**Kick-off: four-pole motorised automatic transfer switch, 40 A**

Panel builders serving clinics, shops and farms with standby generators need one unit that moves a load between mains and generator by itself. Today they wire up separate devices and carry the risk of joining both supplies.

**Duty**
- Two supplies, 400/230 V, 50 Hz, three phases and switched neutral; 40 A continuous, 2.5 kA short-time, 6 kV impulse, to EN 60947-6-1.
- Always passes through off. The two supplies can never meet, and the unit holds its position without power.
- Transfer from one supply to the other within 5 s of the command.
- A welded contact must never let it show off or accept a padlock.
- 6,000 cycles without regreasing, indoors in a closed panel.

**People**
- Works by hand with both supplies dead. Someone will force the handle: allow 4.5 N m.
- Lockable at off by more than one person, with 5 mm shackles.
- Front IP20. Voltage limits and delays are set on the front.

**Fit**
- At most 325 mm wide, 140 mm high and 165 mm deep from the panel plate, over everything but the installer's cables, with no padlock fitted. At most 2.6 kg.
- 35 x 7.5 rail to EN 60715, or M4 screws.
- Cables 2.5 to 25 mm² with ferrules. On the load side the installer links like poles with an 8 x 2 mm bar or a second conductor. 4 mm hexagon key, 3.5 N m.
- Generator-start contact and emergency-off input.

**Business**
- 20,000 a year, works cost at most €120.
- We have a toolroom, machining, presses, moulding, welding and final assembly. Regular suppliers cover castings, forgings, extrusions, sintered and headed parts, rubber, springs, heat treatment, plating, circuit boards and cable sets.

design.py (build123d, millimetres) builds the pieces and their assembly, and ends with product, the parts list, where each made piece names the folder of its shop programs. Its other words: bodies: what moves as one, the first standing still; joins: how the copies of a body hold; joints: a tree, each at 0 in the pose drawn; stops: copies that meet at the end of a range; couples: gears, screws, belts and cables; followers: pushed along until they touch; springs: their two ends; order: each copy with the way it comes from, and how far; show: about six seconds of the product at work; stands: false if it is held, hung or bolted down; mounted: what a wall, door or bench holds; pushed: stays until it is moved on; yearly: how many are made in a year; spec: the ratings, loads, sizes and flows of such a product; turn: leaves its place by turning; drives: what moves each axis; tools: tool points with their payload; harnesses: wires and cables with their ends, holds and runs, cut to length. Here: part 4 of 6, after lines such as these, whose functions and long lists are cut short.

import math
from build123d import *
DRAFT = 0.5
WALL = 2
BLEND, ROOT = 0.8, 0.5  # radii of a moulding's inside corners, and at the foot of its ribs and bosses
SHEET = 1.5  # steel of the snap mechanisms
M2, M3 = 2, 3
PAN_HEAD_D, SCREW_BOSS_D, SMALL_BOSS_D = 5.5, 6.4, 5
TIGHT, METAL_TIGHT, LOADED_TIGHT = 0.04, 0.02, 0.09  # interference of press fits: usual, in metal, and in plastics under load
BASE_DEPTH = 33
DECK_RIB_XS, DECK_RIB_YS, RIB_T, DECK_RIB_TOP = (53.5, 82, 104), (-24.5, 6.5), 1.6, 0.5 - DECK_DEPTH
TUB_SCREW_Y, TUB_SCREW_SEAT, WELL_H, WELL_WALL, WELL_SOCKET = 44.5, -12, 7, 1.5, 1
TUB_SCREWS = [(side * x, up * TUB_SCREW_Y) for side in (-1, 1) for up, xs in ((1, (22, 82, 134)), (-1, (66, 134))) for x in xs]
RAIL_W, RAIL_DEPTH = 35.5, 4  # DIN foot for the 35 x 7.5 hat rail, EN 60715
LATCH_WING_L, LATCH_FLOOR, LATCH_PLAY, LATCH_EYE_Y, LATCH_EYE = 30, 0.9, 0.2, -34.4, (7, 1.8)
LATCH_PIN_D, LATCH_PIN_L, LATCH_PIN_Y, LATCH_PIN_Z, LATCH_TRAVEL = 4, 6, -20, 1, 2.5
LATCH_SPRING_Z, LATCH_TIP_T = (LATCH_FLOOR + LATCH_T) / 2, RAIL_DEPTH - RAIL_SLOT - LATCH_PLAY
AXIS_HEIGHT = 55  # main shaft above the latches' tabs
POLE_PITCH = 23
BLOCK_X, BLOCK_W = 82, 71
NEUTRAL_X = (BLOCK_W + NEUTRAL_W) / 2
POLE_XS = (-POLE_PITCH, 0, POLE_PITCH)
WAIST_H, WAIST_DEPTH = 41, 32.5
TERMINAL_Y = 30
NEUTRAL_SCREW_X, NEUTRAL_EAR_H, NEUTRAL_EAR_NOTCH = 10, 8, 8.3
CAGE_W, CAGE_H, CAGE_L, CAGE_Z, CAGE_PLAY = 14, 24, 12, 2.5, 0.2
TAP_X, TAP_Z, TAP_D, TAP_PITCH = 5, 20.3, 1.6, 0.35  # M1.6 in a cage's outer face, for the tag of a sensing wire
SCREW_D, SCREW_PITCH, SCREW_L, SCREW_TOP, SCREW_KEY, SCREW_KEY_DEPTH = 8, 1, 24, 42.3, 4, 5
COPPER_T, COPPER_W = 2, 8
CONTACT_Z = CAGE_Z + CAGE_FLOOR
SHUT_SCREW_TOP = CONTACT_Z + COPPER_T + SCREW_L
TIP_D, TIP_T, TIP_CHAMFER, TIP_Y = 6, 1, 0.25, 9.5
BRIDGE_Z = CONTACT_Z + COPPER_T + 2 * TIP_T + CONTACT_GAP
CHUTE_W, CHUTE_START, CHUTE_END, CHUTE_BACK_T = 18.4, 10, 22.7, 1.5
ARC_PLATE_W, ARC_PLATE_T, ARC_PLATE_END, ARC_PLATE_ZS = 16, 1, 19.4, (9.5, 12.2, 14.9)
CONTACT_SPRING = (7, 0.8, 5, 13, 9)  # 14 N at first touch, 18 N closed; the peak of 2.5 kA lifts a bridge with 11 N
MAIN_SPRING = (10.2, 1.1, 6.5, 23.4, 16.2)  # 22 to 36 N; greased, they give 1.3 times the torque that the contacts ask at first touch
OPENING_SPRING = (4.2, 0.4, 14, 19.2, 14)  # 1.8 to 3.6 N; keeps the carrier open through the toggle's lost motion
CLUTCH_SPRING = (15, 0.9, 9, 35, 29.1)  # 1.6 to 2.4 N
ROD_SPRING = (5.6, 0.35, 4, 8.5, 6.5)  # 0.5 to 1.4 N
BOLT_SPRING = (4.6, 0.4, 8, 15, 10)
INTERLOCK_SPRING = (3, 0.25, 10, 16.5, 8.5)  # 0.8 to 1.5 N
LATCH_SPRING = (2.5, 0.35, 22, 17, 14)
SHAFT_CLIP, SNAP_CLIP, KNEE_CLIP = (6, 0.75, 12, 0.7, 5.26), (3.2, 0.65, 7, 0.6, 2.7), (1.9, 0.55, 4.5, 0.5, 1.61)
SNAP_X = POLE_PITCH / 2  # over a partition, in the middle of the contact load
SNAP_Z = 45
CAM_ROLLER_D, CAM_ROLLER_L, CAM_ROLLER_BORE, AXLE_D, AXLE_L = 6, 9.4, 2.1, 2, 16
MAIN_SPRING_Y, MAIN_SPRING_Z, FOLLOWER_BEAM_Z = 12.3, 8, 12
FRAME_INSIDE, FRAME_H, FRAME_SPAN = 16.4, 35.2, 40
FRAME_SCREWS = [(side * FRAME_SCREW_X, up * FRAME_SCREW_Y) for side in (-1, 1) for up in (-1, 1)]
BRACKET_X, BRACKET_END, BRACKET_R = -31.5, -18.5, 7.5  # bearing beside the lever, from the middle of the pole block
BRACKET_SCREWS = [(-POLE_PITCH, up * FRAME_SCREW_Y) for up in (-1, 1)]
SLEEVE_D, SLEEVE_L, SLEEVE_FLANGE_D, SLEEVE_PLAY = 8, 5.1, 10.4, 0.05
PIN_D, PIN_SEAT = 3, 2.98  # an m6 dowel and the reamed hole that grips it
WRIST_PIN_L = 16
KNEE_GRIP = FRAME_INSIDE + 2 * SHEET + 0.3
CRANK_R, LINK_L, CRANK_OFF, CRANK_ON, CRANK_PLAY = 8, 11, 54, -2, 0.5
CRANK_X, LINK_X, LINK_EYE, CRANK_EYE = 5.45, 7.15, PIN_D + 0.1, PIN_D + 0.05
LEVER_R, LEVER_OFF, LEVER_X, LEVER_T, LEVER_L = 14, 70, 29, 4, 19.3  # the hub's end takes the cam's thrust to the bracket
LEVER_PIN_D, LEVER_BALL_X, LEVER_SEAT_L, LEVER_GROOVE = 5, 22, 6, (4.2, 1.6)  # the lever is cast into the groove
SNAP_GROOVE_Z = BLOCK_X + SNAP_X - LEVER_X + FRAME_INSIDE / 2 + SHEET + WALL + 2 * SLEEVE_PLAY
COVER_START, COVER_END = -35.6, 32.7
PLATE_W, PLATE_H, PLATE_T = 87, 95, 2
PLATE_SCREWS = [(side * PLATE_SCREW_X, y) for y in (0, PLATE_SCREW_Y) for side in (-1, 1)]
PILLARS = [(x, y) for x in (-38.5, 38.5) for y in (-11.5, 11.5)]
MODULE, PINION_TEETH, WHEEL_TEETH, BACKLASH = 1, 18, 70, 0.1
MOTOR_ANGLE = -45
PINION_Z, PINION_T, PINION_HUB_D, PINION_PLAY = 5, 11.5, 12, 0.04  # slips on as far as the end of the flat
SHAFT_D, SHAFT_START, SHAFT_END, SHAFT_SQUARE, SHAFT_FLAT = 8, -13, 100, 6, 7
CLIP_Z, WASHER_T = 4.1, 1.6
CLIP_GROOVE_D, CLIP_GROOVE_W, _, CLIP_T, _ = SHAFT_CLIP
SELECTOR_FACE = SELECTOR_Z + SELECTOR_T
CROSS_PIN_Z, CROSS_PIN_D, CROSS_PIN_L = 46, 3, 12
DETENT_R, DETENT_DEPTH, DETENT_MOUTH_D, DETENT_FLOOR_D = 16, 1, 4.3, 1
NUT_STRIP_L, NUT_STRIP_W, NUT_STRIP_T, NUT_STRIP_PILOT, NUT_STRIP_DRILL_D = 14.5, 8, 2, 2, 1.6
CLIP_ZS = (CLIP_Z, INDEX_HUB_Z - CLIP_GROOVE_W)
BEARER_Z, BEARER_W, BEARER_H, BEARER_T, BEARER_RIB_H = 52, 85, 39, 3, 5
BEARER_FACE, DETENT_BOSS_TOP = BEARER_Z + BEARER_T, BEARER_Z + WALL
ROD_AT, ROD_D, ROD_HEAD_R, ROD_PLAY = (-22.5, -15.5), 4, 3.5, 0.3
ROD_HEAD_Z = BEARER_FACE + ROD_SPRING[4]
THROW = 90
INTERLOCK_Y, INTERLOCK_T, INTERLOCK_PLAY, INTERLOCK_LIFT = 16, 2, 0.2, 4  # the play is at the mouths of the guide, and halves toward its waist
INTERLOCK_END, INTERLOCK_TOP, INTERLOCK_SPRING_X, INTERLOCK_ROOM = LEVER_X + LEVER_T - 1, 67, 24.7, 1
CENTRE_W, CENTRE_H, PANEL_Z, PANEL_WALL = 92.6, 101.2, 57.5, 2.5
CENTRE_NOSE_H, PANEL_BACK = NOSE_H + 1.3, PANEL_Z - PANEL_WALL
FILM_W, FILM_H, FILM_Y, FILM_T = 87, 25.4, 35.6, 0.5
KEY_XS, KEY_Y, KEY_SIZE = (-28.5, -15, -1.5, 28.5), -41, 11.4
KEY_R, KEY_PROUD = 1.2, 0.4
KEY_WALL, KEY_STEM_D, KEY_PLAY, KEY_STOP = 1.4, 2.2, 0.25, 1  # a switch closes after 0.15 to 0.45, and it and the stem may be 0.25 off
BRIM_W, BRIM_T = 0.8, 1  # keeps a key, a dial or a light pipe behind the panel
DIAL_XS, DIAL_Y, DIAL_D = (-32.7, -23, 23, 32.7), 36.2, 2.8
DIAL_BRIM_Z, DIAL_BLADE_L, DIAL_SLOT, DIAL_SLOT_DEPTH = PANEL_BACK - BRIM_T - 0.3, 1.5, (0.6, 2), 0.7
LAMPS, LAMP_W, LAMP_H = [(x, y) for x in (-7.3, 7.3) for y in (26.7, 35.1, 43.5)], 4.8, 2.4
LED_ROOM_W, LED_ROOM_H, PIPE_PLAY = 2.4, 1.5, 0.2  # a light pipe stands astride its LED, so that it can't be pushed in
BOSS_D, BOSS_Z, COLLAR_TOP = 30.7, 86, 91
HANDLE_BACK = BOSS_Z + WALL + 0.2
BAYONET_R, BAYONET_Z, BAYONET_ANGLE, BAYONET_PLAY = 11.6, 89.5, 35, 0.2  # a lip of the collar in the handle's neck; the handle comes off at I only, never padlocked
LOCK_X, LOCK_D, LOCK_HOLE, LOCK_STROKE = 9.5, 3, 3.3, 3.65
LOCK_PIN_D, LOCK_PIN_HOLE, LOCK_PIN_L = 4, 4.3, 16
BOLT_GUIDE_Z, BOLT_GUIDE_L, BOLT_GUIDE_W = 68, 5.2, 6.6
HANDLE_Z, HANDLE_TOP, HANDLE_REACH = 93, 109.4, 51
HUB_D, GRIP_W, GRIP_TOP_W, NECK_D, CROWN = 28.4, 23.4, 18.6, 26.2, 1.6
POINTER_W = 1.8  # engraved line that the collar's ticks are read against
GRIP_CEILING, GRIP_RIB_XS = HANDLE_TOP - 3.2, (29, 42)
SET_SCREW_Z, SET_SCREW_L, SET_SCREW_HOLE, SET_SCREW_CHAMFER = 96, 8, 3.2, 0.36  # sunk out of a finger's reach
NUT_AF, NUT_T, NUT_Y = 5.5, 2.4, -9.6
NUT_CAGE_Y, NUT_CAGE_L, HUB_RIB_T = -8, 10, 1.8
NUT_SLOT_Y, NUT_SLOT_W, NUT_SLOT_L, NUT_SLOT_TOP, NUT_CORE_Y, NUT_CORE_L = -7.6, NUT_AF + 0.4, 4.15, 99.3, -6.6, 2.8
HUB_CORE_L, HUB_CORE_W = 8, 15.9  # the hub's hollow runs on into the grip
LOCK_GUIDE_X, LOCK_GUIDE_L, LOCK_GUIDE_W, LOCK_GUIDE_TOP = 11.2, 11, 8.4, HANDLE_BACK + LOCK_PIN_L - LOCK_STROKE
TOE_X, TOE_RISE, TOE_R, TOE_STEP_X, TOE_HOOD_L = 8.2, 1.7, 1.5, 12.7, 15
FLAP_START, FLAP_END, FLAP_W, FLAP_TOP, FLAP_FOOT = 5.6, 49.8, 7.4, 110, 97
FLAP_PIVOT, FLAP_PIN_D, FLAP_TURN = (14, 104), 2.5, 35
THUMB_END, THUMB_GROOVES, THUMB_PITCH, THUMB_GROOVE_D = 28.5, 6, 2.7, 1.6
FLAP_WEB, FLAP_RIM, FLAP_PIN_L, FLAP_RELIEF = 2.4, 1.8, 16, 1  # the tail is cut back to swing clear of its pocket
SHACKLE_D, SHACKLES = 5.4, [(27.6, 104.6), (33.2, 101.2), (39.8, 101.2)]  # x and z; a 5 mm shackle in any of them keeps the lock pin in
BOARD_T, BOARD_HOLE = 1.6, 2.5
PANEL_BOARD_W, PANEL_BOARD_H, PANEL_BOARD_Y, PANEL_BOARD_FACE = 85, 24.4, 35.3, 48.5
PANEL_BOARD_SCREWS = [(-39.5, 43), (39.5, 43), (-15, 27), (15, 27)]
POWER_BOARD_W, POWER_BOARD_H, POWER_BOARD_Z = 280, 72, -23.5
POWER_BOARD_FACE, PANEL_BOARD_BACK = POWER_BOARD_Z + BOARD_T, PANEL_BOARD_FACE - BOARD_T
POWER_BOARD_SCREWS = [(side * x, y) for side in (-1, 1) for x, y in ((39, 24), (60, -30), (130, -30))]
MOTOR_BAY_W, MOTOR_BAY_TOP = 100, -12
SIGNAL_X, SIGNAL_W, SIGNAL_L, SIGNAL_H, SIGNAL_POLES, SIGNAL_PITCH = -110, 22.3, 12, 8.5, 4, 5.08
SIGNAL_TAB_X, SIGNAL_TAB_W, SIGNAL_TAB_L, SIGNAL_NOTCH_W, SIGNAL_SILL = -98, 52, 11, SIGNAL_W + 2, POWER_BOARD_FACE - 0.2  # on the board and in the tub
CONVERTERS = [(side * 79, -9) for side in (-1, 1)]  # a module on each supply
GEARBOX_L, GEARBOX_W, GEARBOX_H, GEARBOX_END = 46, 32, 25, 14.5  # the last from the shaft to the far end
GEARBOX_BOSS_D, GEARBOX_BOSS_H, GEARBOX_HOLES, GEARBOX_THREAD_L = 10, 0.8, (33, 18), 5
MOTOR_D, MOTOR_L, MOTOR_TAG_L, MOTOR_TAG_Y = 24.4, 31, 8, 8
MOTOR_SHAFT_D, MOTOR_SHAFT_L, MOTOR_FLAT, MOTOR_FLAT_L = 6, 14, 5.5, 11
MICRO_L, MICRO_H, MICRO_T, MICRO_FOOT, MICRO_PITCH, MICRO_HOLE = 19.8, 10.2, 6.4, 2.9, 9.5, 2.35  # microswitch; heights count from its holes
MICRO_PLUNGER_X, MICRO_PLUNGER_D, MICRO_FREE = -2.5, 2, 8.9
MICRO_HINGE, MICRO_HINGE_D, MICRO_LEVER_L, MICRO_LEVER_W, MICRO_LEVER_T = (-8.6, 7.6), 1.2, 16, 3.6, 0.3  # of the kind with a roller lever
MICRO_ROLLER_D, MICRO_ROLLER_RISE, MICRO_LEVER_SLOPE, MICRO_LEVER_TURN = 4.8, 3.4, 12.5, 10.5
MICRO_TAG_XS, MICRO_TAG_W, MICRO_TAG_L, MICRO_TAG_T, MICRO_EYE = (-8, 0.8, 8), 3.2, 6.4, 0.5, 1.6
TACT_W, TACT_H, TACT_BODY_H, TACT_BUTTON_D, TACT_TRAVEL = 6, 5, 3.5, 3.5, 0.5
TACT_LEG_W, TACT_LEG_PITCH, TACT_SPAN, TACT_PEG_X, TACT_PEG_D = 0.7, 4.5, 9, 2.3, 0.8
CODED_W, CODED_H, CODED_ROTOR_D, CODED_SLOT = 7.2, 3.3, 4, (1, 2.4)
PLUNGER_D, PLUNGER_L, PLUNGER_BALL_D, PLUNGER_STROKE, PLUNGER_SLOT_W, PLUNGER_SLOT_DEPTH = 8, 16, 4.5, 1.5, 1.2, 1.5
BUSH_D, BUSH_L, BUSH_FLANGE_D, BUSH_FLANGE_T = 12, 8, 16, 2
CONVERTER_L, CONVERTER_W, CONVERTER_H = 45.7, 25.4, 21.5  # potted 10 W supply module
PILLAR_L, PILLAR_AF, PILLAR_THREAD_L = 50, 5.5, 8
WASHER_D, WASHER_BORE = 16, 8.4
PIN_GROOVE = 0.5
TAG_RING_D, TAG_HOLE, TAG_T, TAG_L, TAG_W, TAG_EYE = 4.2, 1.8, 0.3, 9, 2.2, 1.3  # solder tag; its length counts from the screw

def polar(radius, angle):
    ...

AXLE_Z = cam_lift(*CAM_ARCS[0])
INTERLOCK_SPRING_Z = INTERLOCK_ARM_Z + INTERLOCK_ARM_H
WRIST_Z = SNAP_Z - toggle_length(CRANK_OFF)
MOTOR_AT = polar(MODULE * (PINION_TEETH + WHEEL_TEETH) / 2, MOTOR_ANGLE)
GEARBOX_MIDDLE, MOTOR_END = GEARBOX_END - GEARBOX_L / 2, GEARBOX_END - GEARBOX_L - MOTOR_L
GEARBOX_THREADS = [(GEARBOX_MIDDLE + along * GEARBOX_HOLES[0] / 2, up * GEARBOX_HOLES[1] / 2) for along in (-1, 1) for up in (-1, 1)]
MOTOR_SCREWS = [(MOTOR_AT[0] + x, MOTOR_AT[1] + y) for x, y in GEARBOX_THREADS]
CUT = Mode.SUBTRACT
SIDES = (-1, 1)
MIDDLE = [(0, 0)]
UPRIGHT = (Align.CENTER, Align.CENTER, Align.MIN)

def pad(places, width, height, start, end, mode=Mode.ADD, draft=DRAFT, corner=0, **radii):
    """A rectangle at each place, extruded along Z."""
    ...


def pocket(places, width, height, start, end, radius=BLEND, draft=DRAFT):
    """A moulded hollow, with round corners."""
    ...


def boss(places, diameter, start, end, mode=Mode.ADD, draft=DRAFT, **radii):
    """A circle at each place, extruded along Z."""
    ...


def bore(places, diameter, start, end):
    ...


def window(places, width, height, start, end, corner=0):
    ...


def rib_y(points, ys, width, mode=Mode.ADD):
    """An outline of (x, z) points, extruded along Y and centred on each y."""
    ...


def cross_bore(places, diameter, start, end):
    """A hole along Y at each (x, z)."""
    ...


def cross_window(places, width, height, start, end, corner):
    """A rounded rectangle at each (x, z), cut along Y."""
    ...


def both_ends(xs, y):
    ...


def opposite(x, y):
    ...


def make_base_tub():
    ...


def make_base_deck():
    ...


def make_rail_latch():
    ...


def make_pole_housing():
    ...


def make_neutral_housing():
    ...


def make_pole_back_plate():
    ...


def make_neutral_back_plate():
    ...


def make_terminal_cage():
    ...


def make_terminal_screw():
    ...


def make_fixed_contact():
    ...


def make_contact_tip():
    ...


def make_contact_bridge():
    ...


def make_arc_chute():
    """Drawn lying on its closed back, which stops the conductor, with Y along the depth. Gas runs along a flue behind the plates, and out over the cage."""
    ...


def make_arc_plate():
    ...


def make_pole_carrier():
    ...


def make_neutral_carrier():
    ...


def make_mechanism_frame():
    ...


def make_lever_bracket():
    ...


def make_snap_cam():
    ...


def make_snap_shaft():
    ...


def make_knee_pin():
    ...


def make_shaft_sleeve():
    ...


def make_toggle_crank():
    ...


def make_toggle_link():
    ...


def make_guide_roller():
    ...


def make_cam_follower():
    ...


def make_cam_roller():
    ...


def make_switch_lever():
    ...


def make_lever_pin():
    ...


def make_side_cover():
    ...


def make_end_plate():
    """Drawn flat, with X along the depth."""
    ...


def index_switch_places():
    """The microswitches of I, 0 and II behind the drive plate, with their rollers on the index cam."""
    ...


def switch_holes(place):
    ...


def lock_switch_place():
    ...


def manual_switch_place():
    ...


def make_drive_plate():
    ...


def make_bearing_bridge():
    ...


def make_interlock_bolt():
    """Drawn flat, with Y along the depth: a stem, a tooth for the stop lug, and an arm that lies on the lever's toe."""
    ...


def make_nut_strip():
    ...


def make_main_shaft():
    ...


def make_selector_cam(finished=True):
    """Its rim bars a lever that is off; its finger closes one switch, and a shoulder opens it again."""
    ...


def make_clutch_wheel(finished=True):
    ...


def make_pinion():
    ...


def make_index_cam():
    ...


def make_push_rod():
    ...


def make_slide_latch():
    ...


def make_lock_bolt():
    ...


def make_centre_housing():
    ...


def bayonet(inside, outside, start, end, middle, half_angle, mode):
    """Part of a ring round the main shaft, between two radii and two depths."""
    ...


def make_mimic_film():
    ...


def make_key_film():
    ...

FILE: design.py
def make_key_cap():
    back, top = PANEL_BACK - BRIM_T, PANEL_Z + KEY_PROUD
    with BuildPart() as key:
        pad(MIDDLE, KEY_SIZE, KEY_SIZE, PANEL_BACK, top, corner=KEY_R, edge=0.3)
        pad(MIDDLE, KEY_SIZE + 2 * BRIM_W, KEY_SIZE + 0.2, back, PANEL_BACK, draft=0, corner=KEY_R)
        pocket(MIDDLE, KEY_SIZE - 2 * KEY_WALL, KEY_SIZE - 2 * KEY_WALL, back, top - KEY_WALL, ROOT)
        boss(MIDDLE, KEY_STEM_D, top - KEY_WALL, PANEL_BOARD_FACE + TACT_H + KEY_PLAY)
        pad(opposite(0, (KEY_SIZE - KEY_WALL) / 2), TACT_W, KEY_WALL, back, PANEL_BOARD_FACE + KEY_STOP)  # feet that stop a blow
    return key.part


def make_dial():
    rotor, top = PANEL_BOARD_FACE + CODED_H, PANEL_Z + 0.1
    with BuildPart() as dial:
        for end in (rotor, top):
            boss(MIDDLE, DIAL_D, DIAL_BRIM_Z, end)
        boss(MIDDLE, DIAL_D + 2 * BRIM_W, DIAL_BRIM_Z, DIAL_BRIM_Z + BRIM_T, draft=0)
        pad(MIDDLE, *[size + TIGHT for size in CODED_SLOT], rotor, rotor - DIAL_BLADE_L, draft=0)  # blade in the coded switch
        window(MIDDLE, *DIAL_SLOT, top - DIAL_SLOT_DEPTH, top)
    return dial.part


def make_light_pipe():
    back = PANEL_BACK - BRIM_T
    with BuildPart() as pipe:
        pad(MIDDLE, LAMP_W, LAMP_H, PANEL_BACK, PANEL_Z, draft=0)
        pad(MIDDLE, LAMP_W + 2 * BRIM_W, LAMP_H + 2 * BRIM_W, back, PANEL_BACK, draft=0, corner=ROOT)
        pad(MIDDLE, LAMP_W, LAMP_H, back, PANEL_BOARD_FACE + PIPE_PLAY)
        window(MIDDLE, LED_ROOM_W, LAMP_H, PANEL_BOARD_FACE, PANEL_BOARD_FACE + LED_ROOM_H)
    return pipe.part


# Handle

def grip_body(start, start_w, end, end_w):
    with BuildSketch(Plane.XY.offset(start)) as outline:
        with Locations((HANDLE_REACH / 2, 0)):
            SlotCenterToCenter(HANDLE_REACH, start_w)
    extrude(outline.sketch, amount=end - start, taper=math.degrees(math.atan((start_w - end_w) / 2 / (end - start))))


def make_handle():
    back, ceiling = HANDLE_BACK, GRIP_CEILING
    slot_start, slot_end = FLAP_START - 0.3, FLAP_END + 0.6
    slot, hood_w = [((slot_start + slot_end) / 2, 0)], FLAP_W + 2 * WALL
    first, last = -HUB_D / 2 - 1, HANDLE_REACH + HUB_D / 2 + 1
    slope = Vector(0, (GRIP_TOP_W - HUB_D) / 2, HANDLE_TOP - CROWN - 0.4 - HANDLE_Z)
    with BuildPart() as handle:
        grip_body(HANDLE_Z, GRIP_W, HANDLE_TOP + 0.2, GRIP_TOP_W)
        with BuildSketch(Plane.XZ):
            with BuildLine():
                ThreePointArc((last, HANDLE_TOP - CROWN), (HANDLE_REACH / 2, HANDLE_TOP), (first, HANDLE_TOP - CROWN))
                Polyline((first, HANDLE_TOP - CROWN), (first, back), (last, back), (last, HANDLE_TOP - CROWN))
            make_face()
        extrude(amount=HUB_D, both=True, mode=Mode.INTERSECT)
        fillet(handle.faces().sort_by(Axis.Z)[-1].edges(), 0.8)
        with Locations((0, 0, HANDLE_Z)):
            Cone(HUB_D / 2, GRIP_TOP_W / 2, slope.Z, align=UPRIGHT)
        with BuildSketch(Plane.XY.offset(HANDLE_Z)):  # pointer
            with Locations((0, HUB_D / 2)):
                RegularPolygon(POINTER_W / 2, 4)
        extrude(amount=slope.length + 2 * CROWN, dir=slope, mode=CUT)
        boss(MIDDLE, NECK_D, HANDLE_Z, back)
        for start, middle, swept in ((BAYONET_Z, 180, THROW), (back, 180 - THROW, 0)):  # groove for the collar's lip, and the way in
            bayonet(BAYONET_R, HUB_D / 2, start, COLLAR_TOP + BAYONET_PLAY, middle, swept + BAYONET_ANGLE + 3, CUT)
        with BuildPart(mode=CUT) as hollows:  # the grip is cored from behind, round the flap's pocket and two ribs
            grip_body(HANDLE_Z, GRIP_W - 2 * WALL, ceiling, GRIP_TOP_W + 1 - 2 * WALL)
            boss(MIDDLE, NECK_D + 0.4, ceiling, back, CUT)
            pad(slot, slot_end - slot_start + 2 * WALL, hood_w, ceiling, FLAP_FOOT - WALL, CUT)
            pad([(x, 0) for x in GRIP_RIB_XS], 0.7 * WALL, HUB_D, ceiling, back, CUT)
            fillet(hollows.edges() - hollows.edges().group_by(Axis.Z)[0], BLEND)
        with BuildPart(mode=CUT):  # the hub is cored round the socket, its ribs, the nut's cage and the lock pin's guide
            with BuildSketch(Plane.XZ):
                Polygon((0, back), (BAYONET_R - RIB_T, back), (BAYONET_R - RIB_T - 0.2, SET_SCREW_Z), (GRIP_TOP_W / 2 - 1.4, ceiling), (0, ceiling), align=None)
            revolve(axis=Axis.Z)
            pad([(HUB_CORE_L / 2, 0)], HUB_CORE_L, HUB_CORE_W, back, ceiling, corner=1.5)
            boss(MIDDLE, 2 * SHAFT_SQUARE + 0.2, ceiling, back, CUT)
            pad(MIDDLE, HUB_RIB_T, NECK_D, ceiling, back, CUT)
            pad(MIDDLE, NECK_D, HUB_RIB_T, ceiling, back, CUT)
            pad([(0, NUT_CAGE_Y)], NUT_AF + 2 * HUB_RIB_T, NUT_CAGE_L, ceiling, back, CUT)
            pad([(LOCK_X, 0)], TOE_HOOD_L, hood_w, ceiling, LOCK_GUIDE_TOP - WALL, CUT)
            pad([(LOCK_GUIDE_X, 0)], LOCK_GUIDE_L, LOCK_GUIDE_W, LOCK_GUIDE_TOP, back, CUT, corner=LOCK_D)
        pad(MIDDLE, SHAFT_SQUARE + 0.3, SHAFT_SQUARE + 0.3, back, ceiling, CUT)
        pad([(0, NUT_SLOT_Y)], NUT_SLOT_W, NUT_SLOT_L, back, NUT_SLOT_TOP, CUT)  # for the nut
        pad([(0, NUT_CORE_Y)], NUT_SLOT_W, NUT_CORE_L, back, ceiling, CUT)
        with BuildPart(mode=CUT):  # pocket of the flap, with a step that stops its toe
            pad(slot, slot_end - slot_start, FLAP_W + 0.5, FLAP_TOP, FLAP_FOOT, edge=BLEND)
            pad(MIDDLE, 2 * TOE_STEP_X, HUB_D, FLAP_FOOT, LOCK_GUIDE_TOP, CUT)
        for end in (back, LOCK_GUIDE_TOP):
            boss([(LOCK_X, 0)], LOCK_PIN_HOLE, end, (back + LOCK_GUIDE_TOP) / 2, CUT)
        cross_bore([FLAP_PIVOT], FLAP_PIN_D, -HUB_D / 2, HUB_D / 2)
        cross_bore([(0, SET_SCREW_Z)], SET_SCREW_HOLE, -HUB_D / 2, 0)
    return handle.part


def make_padlock_flap():
    pivot = Vector(FLAP_PIVOT)
    toe, nose_r = Vector(TOE_X, pivot.Y + TOE_RISE), pivot.X - FLAP_START
    throat = (LOCK_X + LOCK_PIN_D / 2 + 0.2, toe.Y - TOE_R)
    nose_top = math.degrees(math.asin((FLAP_TOP - pivot.Y) / nose_r))
    core_start, core_end, core_foot, core_top = pivot.X + 2 * WALL, FLAP_END - FLAP_RELIEF / 2 - FLAP_RIM, FLAP_FOOT + FLAP_RIM, HANDLE_TOP - WALL
    with BuildPart() as flap:
        with BuildSketch(Plane.XZ) as outline:
            with BuildLine():
                nose = CenterArc(pivot, nose_r, 180 - nose_top, nose_top - 30)
                cam = CenterArc(toe, TOE_R, 180, 90)
                Line(nose @ 1, cam @ 0)
                Polyline(cam @ 1, throat, pivot - (WALL, WALL), (core_start, FLAP_FOOT), (FLAP_END - FLAP_RELIEF, FLAP_FOOT), (FLAP_END, pivot.Y),
                         (FLAP_END, HANDLE_TOP - 0.5), (THUMB_END, FLAP_TOP), nose @ 0)
            make_face()
            fillet(outline.vertices().sort_by_distance(throat)[0], ROOT)
        extrude(amount=FLAP_W / 2, both=True, taper=DRAFT)
        fillet(flap.edges().filter_by(Axis.X).group_by(Axis.Z)[1], BLEND)  # its foot clears the pocket's round corners
        cross_bore([(THUMB_END - THUMB_PITCH * (k + 0.5), FLAP_TOP + 0.3) for k in range(THUMB_GROOVES)], THUMB_GROOVE_D, -FLAP_W, FLAP_W)
        cross_bore([FLAP_PIVOT], FLAP_PIN_D + 0.2, -FLAP_W, FLAP_W)
        cross_bore(SHACKLES, SHACKLE_D, -FLAP_W, FLAP_W)
        for side in SIDES:  # cored from both sides
            depth = (side * FLAP_W / 2, side * FLAP_WEB / 2)
            cross_window([((core_start + core_end) / 2, (core_foot + core_top) / 2)], core_end - core_start, core_top - core_foot, *depth, WALL)
            cross_window([((LOCK_X + pivot.X) / 2 + 1, core_top)], pivot.X - LOCK_X + WALL, FLAP_RIM, *depth, BLEND)
    return flap.part


# Boards, drawn bare

def make_power_board():
    with BuildPart() as board:
        with BuildSketch() as outline:
            Rectangle(POWER_BOARD_W, POWER_BOARD_H)
            with Locations((SIGNAL_TAB_X, -POWER_BOARD_H / 2)):
                Rectangle(SIGNAL_TAB_W, 2 * SIGNAL_TAB_L)
            with Locations((0, MOTOR_BAY_TOP)):
                Rectangle(MOTOR_BAY_W, POWER_BOARD_H, align=(Align.CENTER, Align.MAX), mode=CUT)
            fillet(outline.vertices(), 2)
        extrude(amount=BOARD_T)
        bore(POWER_BOARD_SCREWS, BOARD_HOLE, 0, BOARD_T)
    return board.part


def panel_board(up):
    with BuildPart() as board:
        pad(MIDDLE, PANEL_BOARD_W, PANEL_BOARD_H, 0, BOARD_T, draft=0, corner=1.5)
        bore([(x, up * (y - PANEL_BOARD_Y)) for x, y in PANEL_BOARD_SCREWS], BOARD_HOLE, 0, BOARD_T)
    return board.part


def make_logic_board():
    return panel_board(1)


def make_key_board():
    return panel_board(-1)


# Springs

def coil(sizes):
    """A coil spring, drawn as a tube of its fitted length."""
    outside, wire, _, _, fitted = sizes
    with BuildPart() as spring:
        boss(MIDDLE, outside, 0, fitted, draft=0)
        bore(MIDDLE, outside - 2 * wire, 0, fitted)
    return spring.part


def make_latch_spring():
    return coil(LATCH_SPRING)


def make_contact_spring():
    return coil(CONTACT_SPRING)


def make_main_spring():
    return coil(MAIN_SPRING)


def make_opening_spring():
    return coil(OPENING_SPRING)


def make_clutch_spring():
    return coil(CLUTCH_SPRING)


def make_rod_spring():
    return coil(ROD_SPRING)


def make_bolt_spring():
    return coil(BOLT_SPRING)


def make_interlock_spring():
    return coil(INTERLOCK_SPRING)


# Bought parts

def make_pan_screw(diameter, length, head_d, head_h, point=0):
    """ISO 7045, or with a point a thread-forming screw."""
    radius, lead = diameter / 2, point or 0.12 * diameter
    with BuildPart() as screw:
        with BuildSketch(Plane.XZ):
            Polygon((0, -length), (0.2 * radius if point else radius - lead, -length), (radius, lead - length), (radius, 0), (head_d / 2, 0), (head_d / 2, head_h / 2),
                    (0.3 * head_d, head_h), (0, head_h), align=None)
        revolve(axis=Axis.Z)
        window(MIDDLE, head_d / 2, diameter / 5, head_h / 3, head_h)
        window(MIDDLE, diameter / 5, head_d / 2, head_h / 3, head_h)
    return screw.part


def make_dowel(diameter, length):
    """ISO 2338, or hardened ISO 8734."""
    with BuildPart() as dowel:
        boss(MIDDLE, diameter, 0, length, draft=0)
        chamfer(dowel.edges().filter_by(GeomType.CIRCLE), diameter / 10)
    return dowel.part


def make_grooved_pin():
    """DIN 1473, drawn as its hole has closed the ridges beside its grooves."""
    with BuildPart() as pin:
        add(make_dowel(LATCH_PIN_D, LATCH_PIN_L))
        with BuildSketch():
            with PolarLocations(LATCH_PIN_D / 2, 3):
                Rectangle(PIN_GROOVE, PIN_GROOVE, rotation=45)
        extrude(amount=LATCH_PIN_L, mode=CUT)
    return pin.part


def make_set_screw():
    """ISO 4026 M3 x 8."""
    with BuildPart() as screw:
        boss(MIDDLE, M3, 0, -SET_SCREW_L, draft=0)
        chamfer(screw.edges().sort_by(Axis.Z)[0], SET_SCREW_CHAMFER)
        with BuildSketch():
            RegularPolygon(0.75, 6, major_radius=False)
        extrude(amount=-2, mode=CUT)
    return screw.part


def hexagon(across_flats, length, turn=0):
    """A hexagon with turned ends."""
    with BuildPart() as bar:
        boss(MIDDLE, 1.18 * across_flats, 0, length, draft=0)
        chamfer(bar.edges().filter_by(GeomType.CIRCLE), 0.08 * across_flats)
        with BuildSketch():
            RegularPolygon(across_flats / 2, 6, major_radius=False, rotation=turn)
        extrude(amount=length, mode=Mode.INTERSECT)
    add(bar.part)


def make_nut():
    """ISO 4032 M3."""
    with BuildPart() as nut:
        hexagon(NUT_AF, NUT_T)
        bore(MIDDLE, M3, 0, NUT_T)
    return nut.part


def make_washer():
    """ISO 7089 M8."""
    with BuildPart() as washer:
        boss(MIDDLE, WASHER_D, 0, WASHER_T, draft=0)
        bore(MIDDLE, WASHER_BORE, 0, WASHER_T)
    return washer.part


def make_e_clip(sizes):
    """DIN 6799."""
    groove_d, _, outside, thickness, mouth = sizes
    with BuildPart() as clip:
        boss(MIDDLE, outside, 0, thickness, draft=0)
        bore(MIDDLE, groove_d, 0, thickness)
        window([(outside / 2, 0)], outside, mouth, 0, thickness)
    return clip.part


def make_solder_tag():
    eye = TAG_L - TAG_W / 2
    with BuildPart() as tag:
        with BuildSketch():
            Circle(TAG_RING_D / 2)
            with Locations((eye / 2, 0)):
                SlotCenterToCenter(eye, TAG_W)
        extrude(amount=TAG_T)
        bore(MIDDLE, TAG_HOLE, 0, TAG_T)
        bore([(eye, 0)], TAG_EYE, 0, TAG_T)
    return tag.part


def make_spring_pin(diameter, length):
    """ISO 8752, drawn as its hole has closed it."""
    wall = diameter / 5
    with BuildPart() as pin:
        Cylinder(diameter / 2, length)
        chamfer(pin.edges().filter_by(GeomType.CIRCLE), wall, wall / 2)
        Cylinder(diameter / 2 - wall, length, mode=CUT)
        with Locations((0, -diameter / 2)):
            Box(0.6 * wall, diameter, length, mode=CUT)
    return pin.part


def make_supply_module():
    with BuildPart() as module:
        pad(MIDDLE, CONVERTER_L, CONVERTER_W, 0, CONVERTER_H, corner=1)
    return module.part


def make_coded_switch_body():
    with BuildPart() as body:
        Box(CODED_W, CODED_W, CODED_H, align=UPRIGHT)
        bore(MIDDLE, CODED_ROTOR_D + 0.1, 1, CODED_H)
    return body.part


def make_coded_switch_rotor():
    with BuildPart() as rotor:
        boss(MIDDLE, CODED_ROTOR_D, 1, CODED_H, draft=0)
        window(MIDDLE, *CODED_SLOT, 1.6, CODED_H)
    return rotor.part


def make_signal_terminal():
    with BuildPart() as header:
        Box(SIGNAL_W, SIGNAL_L, SIGNAL_H, align=UPRIGHT)
        window([(0, -SIGNAL_L / 2)], SIGNAL_W - 2, 16, 1, SIGNAL_H - 1)
        pad([(SIGNAL_PITCH * (k - (SIGNAL_POLES - 1) / 2), -1) for k in range(SIGNAL_POLES)], 1, 6, 3.5, 4.5, draft=0)
    return header.part

def make_motor_gearbox():
    with BuildPart() as gearbox:
        pad([(GEARBOX_MIDDLE, 0)], GEARBOX_L, GEARBOX_W, 0, -GEARBOX_H, draft=0, corner=3)
        with BuildSketch(Plane.XY.offset(-2)):  # joint under the cover plate
            with Locations((GEARBOX_MIDDLE, 0)):
                RectangleRounded(GEARBOX_L, GEARBOX_W, 3)
                RectangleRounded(GEARBOX_L - 0.8, GEARBOX_W - 0.8, 2.6, mode=CUT)
        extrude(amount=-0.4, mode=CUT)
        boss(MIDDLE, GEARBOX_BOSS_D, 0, GEARBOX_BOSS_H, draft=0)
        Hole(MOTOR_SHAFT_D / 2 + 0.05)
        bore(GEARBOX_THREADS, M3, 0, -GEARBOX_THREAD_L)
    return gearbox.part


def make_motor_can():
    end = Plane.YZ.offset(MOTOR_END) * Pos(0, -GEARBOX_H / 2)
    with BuildPart() as can:
        with Locations(end):
            Cylinder(MOTOR_D / 2, MOTOR_L, align=UPRIGHT)
        fillet(can.faces().sort_by(Axis.X)[0].edges(), 1.5)
        with Locations(end):
            Cylinder(4.9, 4.8)  # rear bearing
    return can.part


def make_motor_tags():
    with BuildPart() as tags:
        with Locations(*[(MOTOR_END - MOTOR_TAG_L / 2, way * MOTOR_TAG_Y, -GEARBOX_H / 2) for way in (-1, 1)]):
            Box(MOTOR_TAG_L, 0.5, 2.8)
            Cylinder(0.6, 3, rotation=(90, 0, 0), mode=CUT)
    return tags.part


def make_motor_shaft():
    with BuildPart() as shaft:
        boss(MIDDLE, MOTOR_SHAFT_D, -GEARBOX_H, MOTOR_SHAFT_L, draft=0)
        chamfer(shaft.edges().filter_by(GeomType.CIRCLE), 0.4)
        window([(MOTOR_FLAT, 0)], MOTOR_SHAFT_D, MOTOR_SHAFT_D, MOTOR_SHAFT_L - MOTOR_FLAT_L, MOTOR_SHAFT_L)
    return shaft.part


def make_microswitch_case(with_lever=False):
    top = MICRO_H - MICRO_FOOT
    middle = (0, top - MICRO_H / 2)
    with BuildPart() as case:
        pad([middle], MICRO_L, MICRO_H, 0, MICRO_T, draft=0)
        chamfer(case.edges().filter_by(Axis.Z), 0.4)
        bore(opposite(MICRO_PITCH / 2, 0), MICRO_HOLE, 0, MICRO_T)
        if with_lever:
            with Locations((MICRO_PLUNGER_X, top - 1.4, MICRO_T / 2)):
                Box(MICRO_PLUNGER_D + 0.9, 2.8, MICRO_PLUNGER_D + 0.1, mode=CUT)
            with Locations((*MICRO_HINGE, MICRO_T / 2)):
                Cylinder(MICRO_HINGE_D / 2 + 0.05, MICRO_LEVER_W + 0.2, mode=CUT)
        else:
            cross_bore([(MICRO_PLUNGER_X, MICRO_T / 2)], MICRO_PLUNGER_D + 0.1, top - 2.2, top)
        with BuildSketch(Plane.XY.offset(MICRO_T - 1.2)):  # joint of case and cover
            with Locations(middle):
                Rectangle(MICRO_L, MICRO_H)
                Rectangle(MICRO_L - 0.4, MICRO_H - 0.4, mode=CUT)
        extrude(amount=0.15, mode=CUT)
    return case.part


def make_microswitch_plunger():
    foot = MICRO_H - MICRO_FOOT - 1.2
    with BuildPart() as plunger:
        with Locations(Location((MICRO_PLUNGER_X, (MICRO_FREE + foot) / 2, MICRO_T / 2), (90, 0, 0))):
            Cylinder(MICRO_PLUNGER_D / 2, MICRO_FREE - foot)
        fillet(plunger.edges().group_by(Axis.Y)[-1], 0.4)
    return plunger.part


def make_roller_switch_lever():
    hinge_x, hinge_y = MICRO_HINGE
    foot, under = MICRO_H - MICRO_FOOT - 1, hinge_y - 0.1 + (MICRO_PLUNGER_X - hinge_x) * math.tan(math.radians(MICRO_LEVER_SLOPE))
    with BuildPart() as lever:
        with Locations(Location((hinge_x, hinge_y, MICRO_T / 2), (0, 0, MICRO_LEVER_SLOPE))):
            Cylinder(MICRO_HINGE_D / 2, MICRO_LEVER_W)
            Box(MICRO_LEVER_L, MICRO_LEVER_T, MICRO_LEVER_W, align=(Align.MIN, Align.CENTER, Align.CENTER))
            with Locations(*[(MICRO_LEVER_L, MICRO_ROLLER_RISE / 2 + 0.3, side * (MICRO_LEVER_W - MICRO_LEVER_T) / 2) for side in SIDES]):
                Box(2, MICRO_ROLLER_RISE + 0.9, MICRO_LEVER_T)  # ears
            with Locations((MICRO_LEVER_L, MICRO_ROLLER_RISE)):
                Cylinder(MICRO_ROLLER_D / 2, MICRO_LEVER_W - 2 * MICRO_LEVER_T)
                Cylinder(MICRO_HINGE_D / 2, MICRO_LEVER_W + 0.4)
        with Locations(Location((MICRO_PLUNGER_X, (under + foot) / 2, MICRO_T / 2), (90, 0, 0))):
            Cylinder(MICRO_PLUNGER_D / 2, under - foot)  # the plunger follows the lever
    return lever.part


def make_microswitch_terminals():
    with BuildPart() as tags:
        with Locations(*[(x, -MICRO_FOOT - MICRO_TAG_L / 2, MICRO_T / 2) for x in MICRO_TAG_XS]):
            Box(MICRO_TAG_T, MICRO_TAG_L, MICRO_TAG_W)
            with Locations((0, -1)):
                Cylinder(MICRO_EYE / 2, 2, rotation=(0, 90, 0), mode=CUT)
    return tags.part


def make_tactile_switch_body():
    side, cover = TACT_W / 2, TACT_BODY_H - 0.4
    leg = [(side, 1), (side + 0.4, 1), (side + 0.4, 0), (TACT_SPAN / 2, 0), (TACT_SPAN / 2, 0.3), (side + 0.7, 0.3), (side + 0.7, 1.3), (side, 1.3)]
    with BuildPart() as body:
        pad(MIDDLE, TACT_W, TACT_W, 0, cover, draft=0)
        pad(MIDDLE, TACT_W - 0.3, TACT_W - 0.3, cover, TACT_BODY_H, draft=0)
        boss(both_ends((-TACT_PEG_X, TACT_PEG_X), TACT_PEG_X), TACT_PEG_D, TACT_BODY_H, TACT_BODY_H + 0.2, draft=0)  # pegs that rivet the cover on
        bore(MIDDLE, TACT_BUTTON_D + 0.2, TACT_BODY_H - 1.3, TACT_BODY_H)
        for way in (1, -1):
            rib_y([(way * x, z) for x, z in leg[::way]], (-TACT_LEG_PITCH / 2, TACT_LEG_PITCH / 2), TACT_LEG_W)
    return body.part


def make_tactile_switch_button():
    with BuildPart() as button:
        boss(MIDDLE, TACT_BUTTON_D, TACT_BODY_H - 0.8, TACT_H, draft=0)
        chamfer(button.faces().sort_by(Axis.Z)[-1].edges(), 0.15)
    return button.part


def make_detent_body():
    with BuildPart() as body:
        boss(MIDDLE, PLUNGER_D, 0, -PLUNGER_L, draft=0)
        chamfer(body.edges().filter_by(GeomType.CIRCLE), 0.6)
        bore(MIDDLE, PLUNGER_BALL_D - 0.05, 0, -0.3)  # rolled in, keeps the ball
        bore(MIDDLE, PLUNGER_BALL_D + 0.1, -0.3, -10)
        window(MIDDLE, 2 * PLUNGER_D, PLUNGER_SLOT_W, -PLUNGER_L, PLUNGER_SLOT_DEPTH - PLUNGER_L)
    return body.part


def make_detent_ball():
    with BuildPart() as ball:
        with Locations((0, 0, PLUNGER_STROKE - PLUNGER_BALL_D / 2)):
            Sphere(PLUNGER_BALL_D / 2)
    return ball.part


def make_shaft_bush():
    with BuildPart() as bush:
        boss(MIDDLE, BUSH_D, BUSH_FLANGE_T - BUSH_L, 0, draft=0)
        boss(MIDDLE, BUSH_FLANGE_D, 0, BUSH_FLANGE_T, draft=0)
        Hole(SHAFT_D / 2)
        rims = bush.edges().filter_by(GeomType.CIRCLE).group_by(Axis.Z)
        chamfer(rims[0] + rims[-1], 0.4)
    return bush.part


def make_pillar():
    with BuildPart() as pillar:
        hexagon(PILLAR_AF, PILLAR_L, turn=30)
        bore(MIDDLE, M3, 0, PILLAR_THREAD_L)
        bore(MIDDLE, M3, PILLAR_L - PILLAR_THREAD_L, PILLAR_L)
    return pillar.part


# Places

ON_WALL = Location((0, -BASE_DEPTH, AXIS_HEIGHT), (90, 0, 0))
OVER = Rot(180, 0, 0)
ACROSS = Plane((0, 0, 0), x_dir=(0, 0, -1), z_dir=(1, 0, 0)).location  # the plane in which a snap mechanism moves


def at(x=0, y=0, z=0):
    return ON_WALL * Pos(x, y, z)


BLOCKS = [at(side * BLOCK_X) * Rot(0, 0, 90 - 90 * side) for side in SIDES]
NEUTRALS = [block * Pos(NEUTRAL_X, 0) for block in BLOCKS]
POLES = [block * Pos(x, 0) for block in BLOCKS for x in (*POLE_XS, NEUTRAL_X)]
TERMINALS = [pole * Rot(0, 0, turn) for pole in POLES for turn in (0, 180)]
SUPPLY_TERMINALS = [t for t, place in enumerate(TERMINALS, 1) if place.y_axis.direction.Z > 0]
TAPS = [TERMINALS[t - 1] * Pos(TAP_X, TERMINAL_Y + CAGE_L / 2, TAP_Z) * Rot(-90, 0, 180) for t in SUPPLY_TERMINALS]
SCREW_TOPS = [SHUT_SCREW_TOP if x == NEUTRAL_X else SCREW_TOP for block in BLOCKS for x in (*POLE_XS, NEUTRAL_X) for end in SIDES]
SNAPS = [at(side * (BLOCK_X + SNAP_X), 0, SNAP_Z) for side in SIDES]
LEVERS = [at(side * LEVER_X, 0, SNAP_Z) * ACROSS * Rot(0, 0, LEVER_OFF) * Rot(90 - 90 * side, 0, 0) for side in SIDES]
SLEEVES = [*[snap * ACROSS * Rot(0, 0, LEVER_OFF) * Rot(turn, 0, 0) * Pos(0, 0, FRAME_INSIDE / 2 + SHEET + SLEEVE_PLAY) for snap in SNAPS for turn in (180, 0)],
           *[lever * Pos(0, 0, BLOCK_X + BRACKET_X - SLEEVE_PLAY - LEVER_X) * OVER for lever in LEVERS]]
KNEE = polar(CRANK_R, CRANK_OFF)
KNEES = [snap * ACROSS * Pos(KNEE) * Rot(0, 0, -90) * Rot(90 + 90 * side, 0, 0) * Pos(0, 0, -KNEE_GRIP / 2) for snap, side in zip(SNAPS, SIDES)]
LINK_ANGLE = -math.degrees(math.asin(KNEE[1] / LINK_L))
LINK_TURN = CRANK_OFF - CRANK_ON - LINK_ANGLE - math.degrees(math.asin(polar(CRANK_R, CRANK_ON)[1] / LINK_L))
LATCHES = [at(side * BLOCK_X, -RAIL_W / 2, LATCH_PLAY - BASE_DEPTH) for side in SIDES]
LATCH_SPRINGS = [latch * Pos(0, LATCH_PIN_Y + LATCH_PIN_D / 2, LATCH_SPRING_Z) * Rot(-90, 0, 0) for latch in LATCHES]
MOTOR = at(*MOTOR_AT)
MOTOR_SHAFT = MOTOR * Rot(0, 0, MOTOR_ANGLE + 180 + (MOTOR_ANGLE * WHEEL_TEETH + 180) / PINION_TEETH)
ROLLER_SWITCHES = [ON_WALL * place for place in (*index_switch_places(), manual_switch_place())]
SWITCH_SEATS = [*[(place, PLATE_T) for place in ROLLER_SWITCHES[:-1]], (ROLLER_SWITCHES[-1] * Pos(0, 0, MICRO_T) * OVER, BEARER_T)]  # with the thickness under each
ROLLER_TURNS = (0, 9.3, 0, 9.3)  # how far each lever is pressed at 0, with the slide at motor
LOCK_SWITCH = ON_WALL * lock_switch_place()
INTERLOCKS = [at(0, INTERLOCK_Y) * Rot(0, 0, 90 - 90 * side) for side in SIDES]
INTERLOCK_SPRINGS = [place * Pos(INTERLOCK_SPRING_X, 0, INTERLOCK_SPRING_Z) for place in INTERLOCKS]
FLAP_PIN = at(FLAP_PIVOT[0], 0, FLAP_PIVOT[1]) * Rot(90, 0, 0)
HOUSINGS = [(place, reach) for block, neutral in zip(BLOCKS, NEUTRALS) for place, reach in ((block, POLE_PITCH / 2), (neutral, NEUTRAL_SCREW_X))]


def copies(piece, places):
    return [place * piece for place in places]


if __name__ == "__main__":
    short_screw, closing_screw, block_screw = [make_pan_screw(2.9, length, PAN_HEAD_D, 2.4, 2.3) for length in (9.5, 22, 25)]
    motor_screw, pillar_screw = [make_pan_screw(M3, length, 5.6, 2.4) for length in (6, 8)]
    board_screw = make_pan_screw(2.2, 6.5, 4.2, 1.8, 1.8)
    tap_screw, switch_screw = make_pan_screw(TAP_D, 3, 3.2, 1.3), make_pan_screw(M2, 12, 4, 1.6)
    contact_tip = make_contact_tip()
    assembly = Compound(children=[
        ON_WALL * make_base_deck(),  # Base deck-1
        ON_WALL * make_base_tub(),  # Base tub-1
        *copies(short_screw, [at(x, y, TUB_SCREW_SEAT) * OVER for x, y in TUB_SCREWS]),  # Tub screw
        *copies(make_rail_latch(), LATCHES),  # Rail latch
        *copies(make_latch_spring(), LATCH_SPRINGS),  # Latch spring
        *copies(make_grooved_pin(), [latch * Pos(0, LATCH_PIN_Y, LATCH_PIN_Z) for latch in LATCHES]),  # Latch pin
        *copies(make_pole_housing(), BLOCKS),  # Pole housing
        *copies(make_neutral_housing(), NEUTRALS),  # Neutral housing
        *copies(make_pole_back_plate(), BLOCKS),  # Pole back plate
        *copies(make_neutral_back_plate(), NEUTRALS),  # Neutral back plate
        *copies(closing_screw, [place * Pos(x, y, 0) * OVER for place, reach in HOUSINGS for x, y in opposite(-reach, TERMINAL_Y)]),  # Back plate screw
        *copies(block_screw, [place * Pos(x, y, -WALL) * OVER for place, reach in HOUSINGS for x, y in opposite(reach, TERMINAL_Y)]),  # Block screw
        *copies(make_terminal_cage(), [place * Pos(0, TERMINAL_Y, CAGE_Z + CAGE_H / 2) for place in TERMINALS]),  # Terminal cage
        *copies(make_terminal_screw(), [place * Pos(0, TERMINAL_Y, top) for place, top in zip(TERMINALS, SCREW_TOPS)]),  # Terminal screw
        *copies(make_fixed_contact(), [place * Pos(0, 0, CONTACT_Z) for place in TERMINALS]),  # Fixed contact
        *copies(make_solder_tag(), TAPS),  # Sensing tag
        *copies(tap_screw, [tap * Pos(0, 0, TAG_T) for tap in TAPS]),  # Tap screw
        *copies(contact_tip, [place * Pos(0, TIP_Y, CONTACT_Z + COPPER_T) for place in TERMINALS]),  # Contact tip
        *copies(contact_tip, [place * Pos(0, TIP_Y, BRIDGE_Z) * OVER for place in TERMINALS]),  # Contact tip
        *copies(make_contact_bridge(), [pole * Pos(0, 0, BRIDGE_Z) for pole in POLES]),  # Contact bridge
        *copies(make_contact_spring(), [pole * Pos(0, 0, BRIDGE_Z + COPPER_T) for pole in POLES]),  # Contact spring
        *copies(make_arc_chute(), [place * Pos(0, CHUTE_END) * Rot(90, 0, 0) for place in TERMINALS]),  # Arc chute
        *copies(make_arc_plate(), [place * Pos(0, CHUTE_START, z) for place in TERMINALS for z in ARC_PLATE_ZS]),  # Arc plate
        *copies(make_pole_carrier(), BLOCKS),  # Pole carrier
        *copies(make_neutral_carrier(), NEUTRALS),  # Neutral carrier
        *copies(make_opening_spring(), [block * Pos(SNAP_X, 0, WALL) for block in BLOCKS]),  # Opening spring
        *copies(make_mechanism_frame(), SNAPS),  # Mechanism frame
        *copies(short_screw, [snap * Pos(x, y, WAIST_DEPTH + SHEET - SNAP_Z) for snap in SNAPS for x, y in FRAME_SCREWS]),  # Frame screw
        *copies(make_snap_cam(), [snap * ACROSS for snap in SNAPS]),  # Snap cam
        *copies(make_snap_shaft(), LEVERS),  # Snap shaft
        *copies(make_shaft_sleeve(), SLEEVES),  # Shaft sleeve
        *copies(make_e_clip(SNAP_CLIP), [lever * Pos(0, 0, SNAP_GROOVE_Z) * Rot(0, 0, -side * LEVER_OFF) for lever, side in zip(LEVERS, SIDES)]),  # Snap shaft clip
        *copies(make_lever_bracket(), BLOCKS),  # Lever bracket
        *copies(short_screw, [block * Pos(x, y, WAIST_DEPTH + SHEET) for block in BLOCKS for x, y in BRACKET_SCREWS]),  # Bracket screw
        *copies(make_toggle_crank(), [snap * Pos(side * CRANK_X, 0) * ACROSS * Rot(0, 0, CRANK_OFF) for snap in SNAPS for side in SIDES]),  # Toggle crank
        *copies(make_toggle_link(), [snap * Pos(side * LINK_X, 0) * ACROSS * Pos(KNEE) * Rot(0, 0, LINK_ANGLE) for snap in SNAPS for side in SIDES]),  # Toggle link
        *copies(make_knee_pin(), KNEES),  # Knee pin
        *copies(make_e_clip(KNEE_CLIP), [knee * Pos(0, 0, KNEE_GRIP) for knee in KNEES]),  # Knee clip
        *copies(make_dowel(PIN_D, WRIST_PIN_L), [snap * ACROSS * Pos(SNAP_Z - WRIST_Z, 0, -WRIST_PIN_L / 2) for snap in SNAPS]),  # Wrist pin
        *copies(make_guide_roller(), [snap * ACROSS * Pos(SNAP_Z - WRIST_Z, 0) for snap in SNAPS]),  # Guide roller
        *copies(make_cam_follower(), SNAPS),  # Cam follower
        *copies(make_cam_roller(), [snap * Pos(0, 0, AXLE_Z) * ACROSS for snap in SNAPS]),  # Cam roller
        *copies(make_dowel(AXLE_D, AXLE_L), [snap * Pos(-AXLE_L / 2, 0, AXLE_Z) * ACROSS for snap in SNAPS]),  # Roller axle
        *copies(make_main_spring(), [snap * Pos(0, side * MAIN_SPRING_Y, MAIN_SPRING_Z) for snap in SNAPS for side in SIDES]),  # Main spring
        *copies(make_switch_lever(), LEVERS),  # Switch lever
        *copies(make_lever_pin(), [lever * Pos(LEVER_R, 0, LEVER_BALL_X - LEVER_X) for lever in LEVERS]),  # Lever pin
        *copies(make_side_cover(), BLOCKS),  # Side cover
        *copies(make_end_plate(), [block * Pos(COVER_END, 0) * ACROSS * Rot(0, 0, 180) for block in BLOCKS]),  # End plate
        ON_WALL * make_drive_plate(),  # Drive plate-1
        *copies(short_screw, [at(x, y, PLATE_T) for x, y in PLATE_SCREWS]),  # Plate screw
        MOTOR * make_motor_gearbox(),  # Motor gearbox-1
        MOTOR * make_motor_can(),  # Motor can-1
        MOTOR * make_motor_tags(),  # Motor tags-1
        MOTOR_SHAFT * make_motor_shaft(),  # Motor shaft-1
        *copies(motor_screw, [at(x, y, PLATE_T) for x, y in MOTOR_SCREWS]),  # Motor screw
        MOTOR_SHAFT * Pos(0, 0, PINION_Z) * make_pinion(),  # Pinion-1
        *copies(make_shaft_bush(), [at(z=PLATE_T), at(z=BEARER_Z) * OVER]),  # Shaft bush
        ON_WALL * make_main_shaft(),  # Main shaft-1
        *copies(make_e_clip(SHAFT_CLIP), [at(z=z) for z in CLIP_ZS]),  # Shaft clip
        at(z=CLIP_Z + CLIP_T) * make_washer(),  # Clutch washer-1
        at(z=CLIP_Z + CLIP_T + WASHER_T) * make_clutch_spring(),  # Clutch spring-1
        ON_WALL * make_clutch_wheel(),  # Clutch wheel-1
        ON_WALL * make_selector_cam(),  # Selector cam-1
        at(z=CROSS_PIN_Z) * ACROSS * make_spring_pin(CROSS_PIN_D, CROSS_PIN_L),  # Cross pin-1
        ON_WALL * make_index_cam(),  # Index cam-1
        *copies(make_pillar(), [at(x, y, PLATE_T) for x, y in PILLARS]),  # Pillar
        *copies(pillar_screw, [at(x, y) * OVER for x, y in PILLARS] + [at(x, y, BEARER_FACE) for x, y in PILLARS]),  # Pillar screw
        ON_WALL * make_bearing_bridge(),  # Bearing bridge-1
        at(0, -DETENT_R, SELECTOR_FACE + PLUNGER_STROKE - DETENT_DEPTH) * OVER * make_detent_body(),  # Detent body-1
        at(0, -DETENT_R, SELECTOR_FACE + PLUNGER_STROKE - DETENT_DEPTH) * OVER * make_detent_ball(),  # Detent ball-1
        *copies(make_microswitch_case(with_lever=True), ROLLER_SWITCHES),  # Roller switch case
        *copies(make_microswitch_terminals(), ROLLER_SWITCHES),  # Roller switch terminals
        *copies(make_roller_switch_lever(), [place * Pos(MICRO_HINGE) * Rot(0, 0, -turn) * Pos(MICRO_HINGE).inverse() for place, turn in zip(ROLLER_SWITCHES, ROLLER_TURNS)]),  # Roller switch lever
        LOCK_SWITCH * make_microswitch_case(),  # Microswitch case-1
        LOCK_SWITCH * make_microswitch_terminals(),  # Microswitch terminals-1
        LOCK_SWITCH * make_microswitch_plunger(),  # Microswitch plunger-1
        *copies(switch_screw, [seat * Pos(x, y, MICRO_T) for seat, _ in SWITCH_SEATS for x, y in opposite(MICRO_PITCH / 2, 0)]),  # Index switch screw
        *copies(make_nut_strip(), [seat * Pos(0, 0, -thickness - NUT_STRIP_T) for seat, thickness in SWITCH_SEATS]),  # Nut strip
        *copies(make_pan_screw(2.2, 13, 4.2, 1.8, 1.8), [at(x, y, BEARER_FACE + MICRO_T) for x, y in switch_holes(lock_switch_place())]),  # Lock switch screw
        *copies(make_interlock_bolt(), [place * Rot(90, 0, 0) for place in INTERLOCKS]),  # Interlock bolt
        *copies(make_interlock_spring(), INTERLOCK_SPRINGS),  # Interlock spring
        at(*ROD_AT, ROD_HEAD_Z) * make_push_rod(),  # Push rod-1
        at(*ROD_AT, BEARER_FACE) * make_rod_spring(),  # Rod spring-1
        ON_WALL * make_slide_latch(),  # Slide latch-1
        at(LOCK_X) * make_lock_bolt(),  # Lock bolt-1
        at(LOCK_X, 0, BOLT_GUIDE_Z) * make_bolt_spring(),  # Bolt spring-1
        ON_WALL * make_centre_housing(),  # Centre housing-1
        at(z=PANEL_Z - FILM_T) * make_mimic_film(),  # Mimic film-1
        at(z=PANEL_Z - FILM_T) * make_key_film(),  # Key film-1
        *copies(make_key_cap(), [at(x, KEY_Y) for x in KEY_XS]),  # Key cap
        *copies(make_dial(), [at(x, DIAL_Y) for x in DIAL_XS]),  # Dial
        *copies(make_light_pipe(), [at(x, y) for x, y in LAMPS]),  # Light pipe
        at(0, PANEL_BOARD_Y, PANEL_BOARD_BACK) * make_logic_board(),  # Logic board-1
        at(0, -PANEL_BOARD_Y, PANEL_BOARD_BACK) * make_key_board(),  # Key board-1
        at(z=POWER_BOARD_Z) * make_power_board(),  # Power board-1
        *copies(make_supply_module(), [at(x, y, POWER_BOARD_FACE) for x, y in CONVERTERS]),  # Supply module
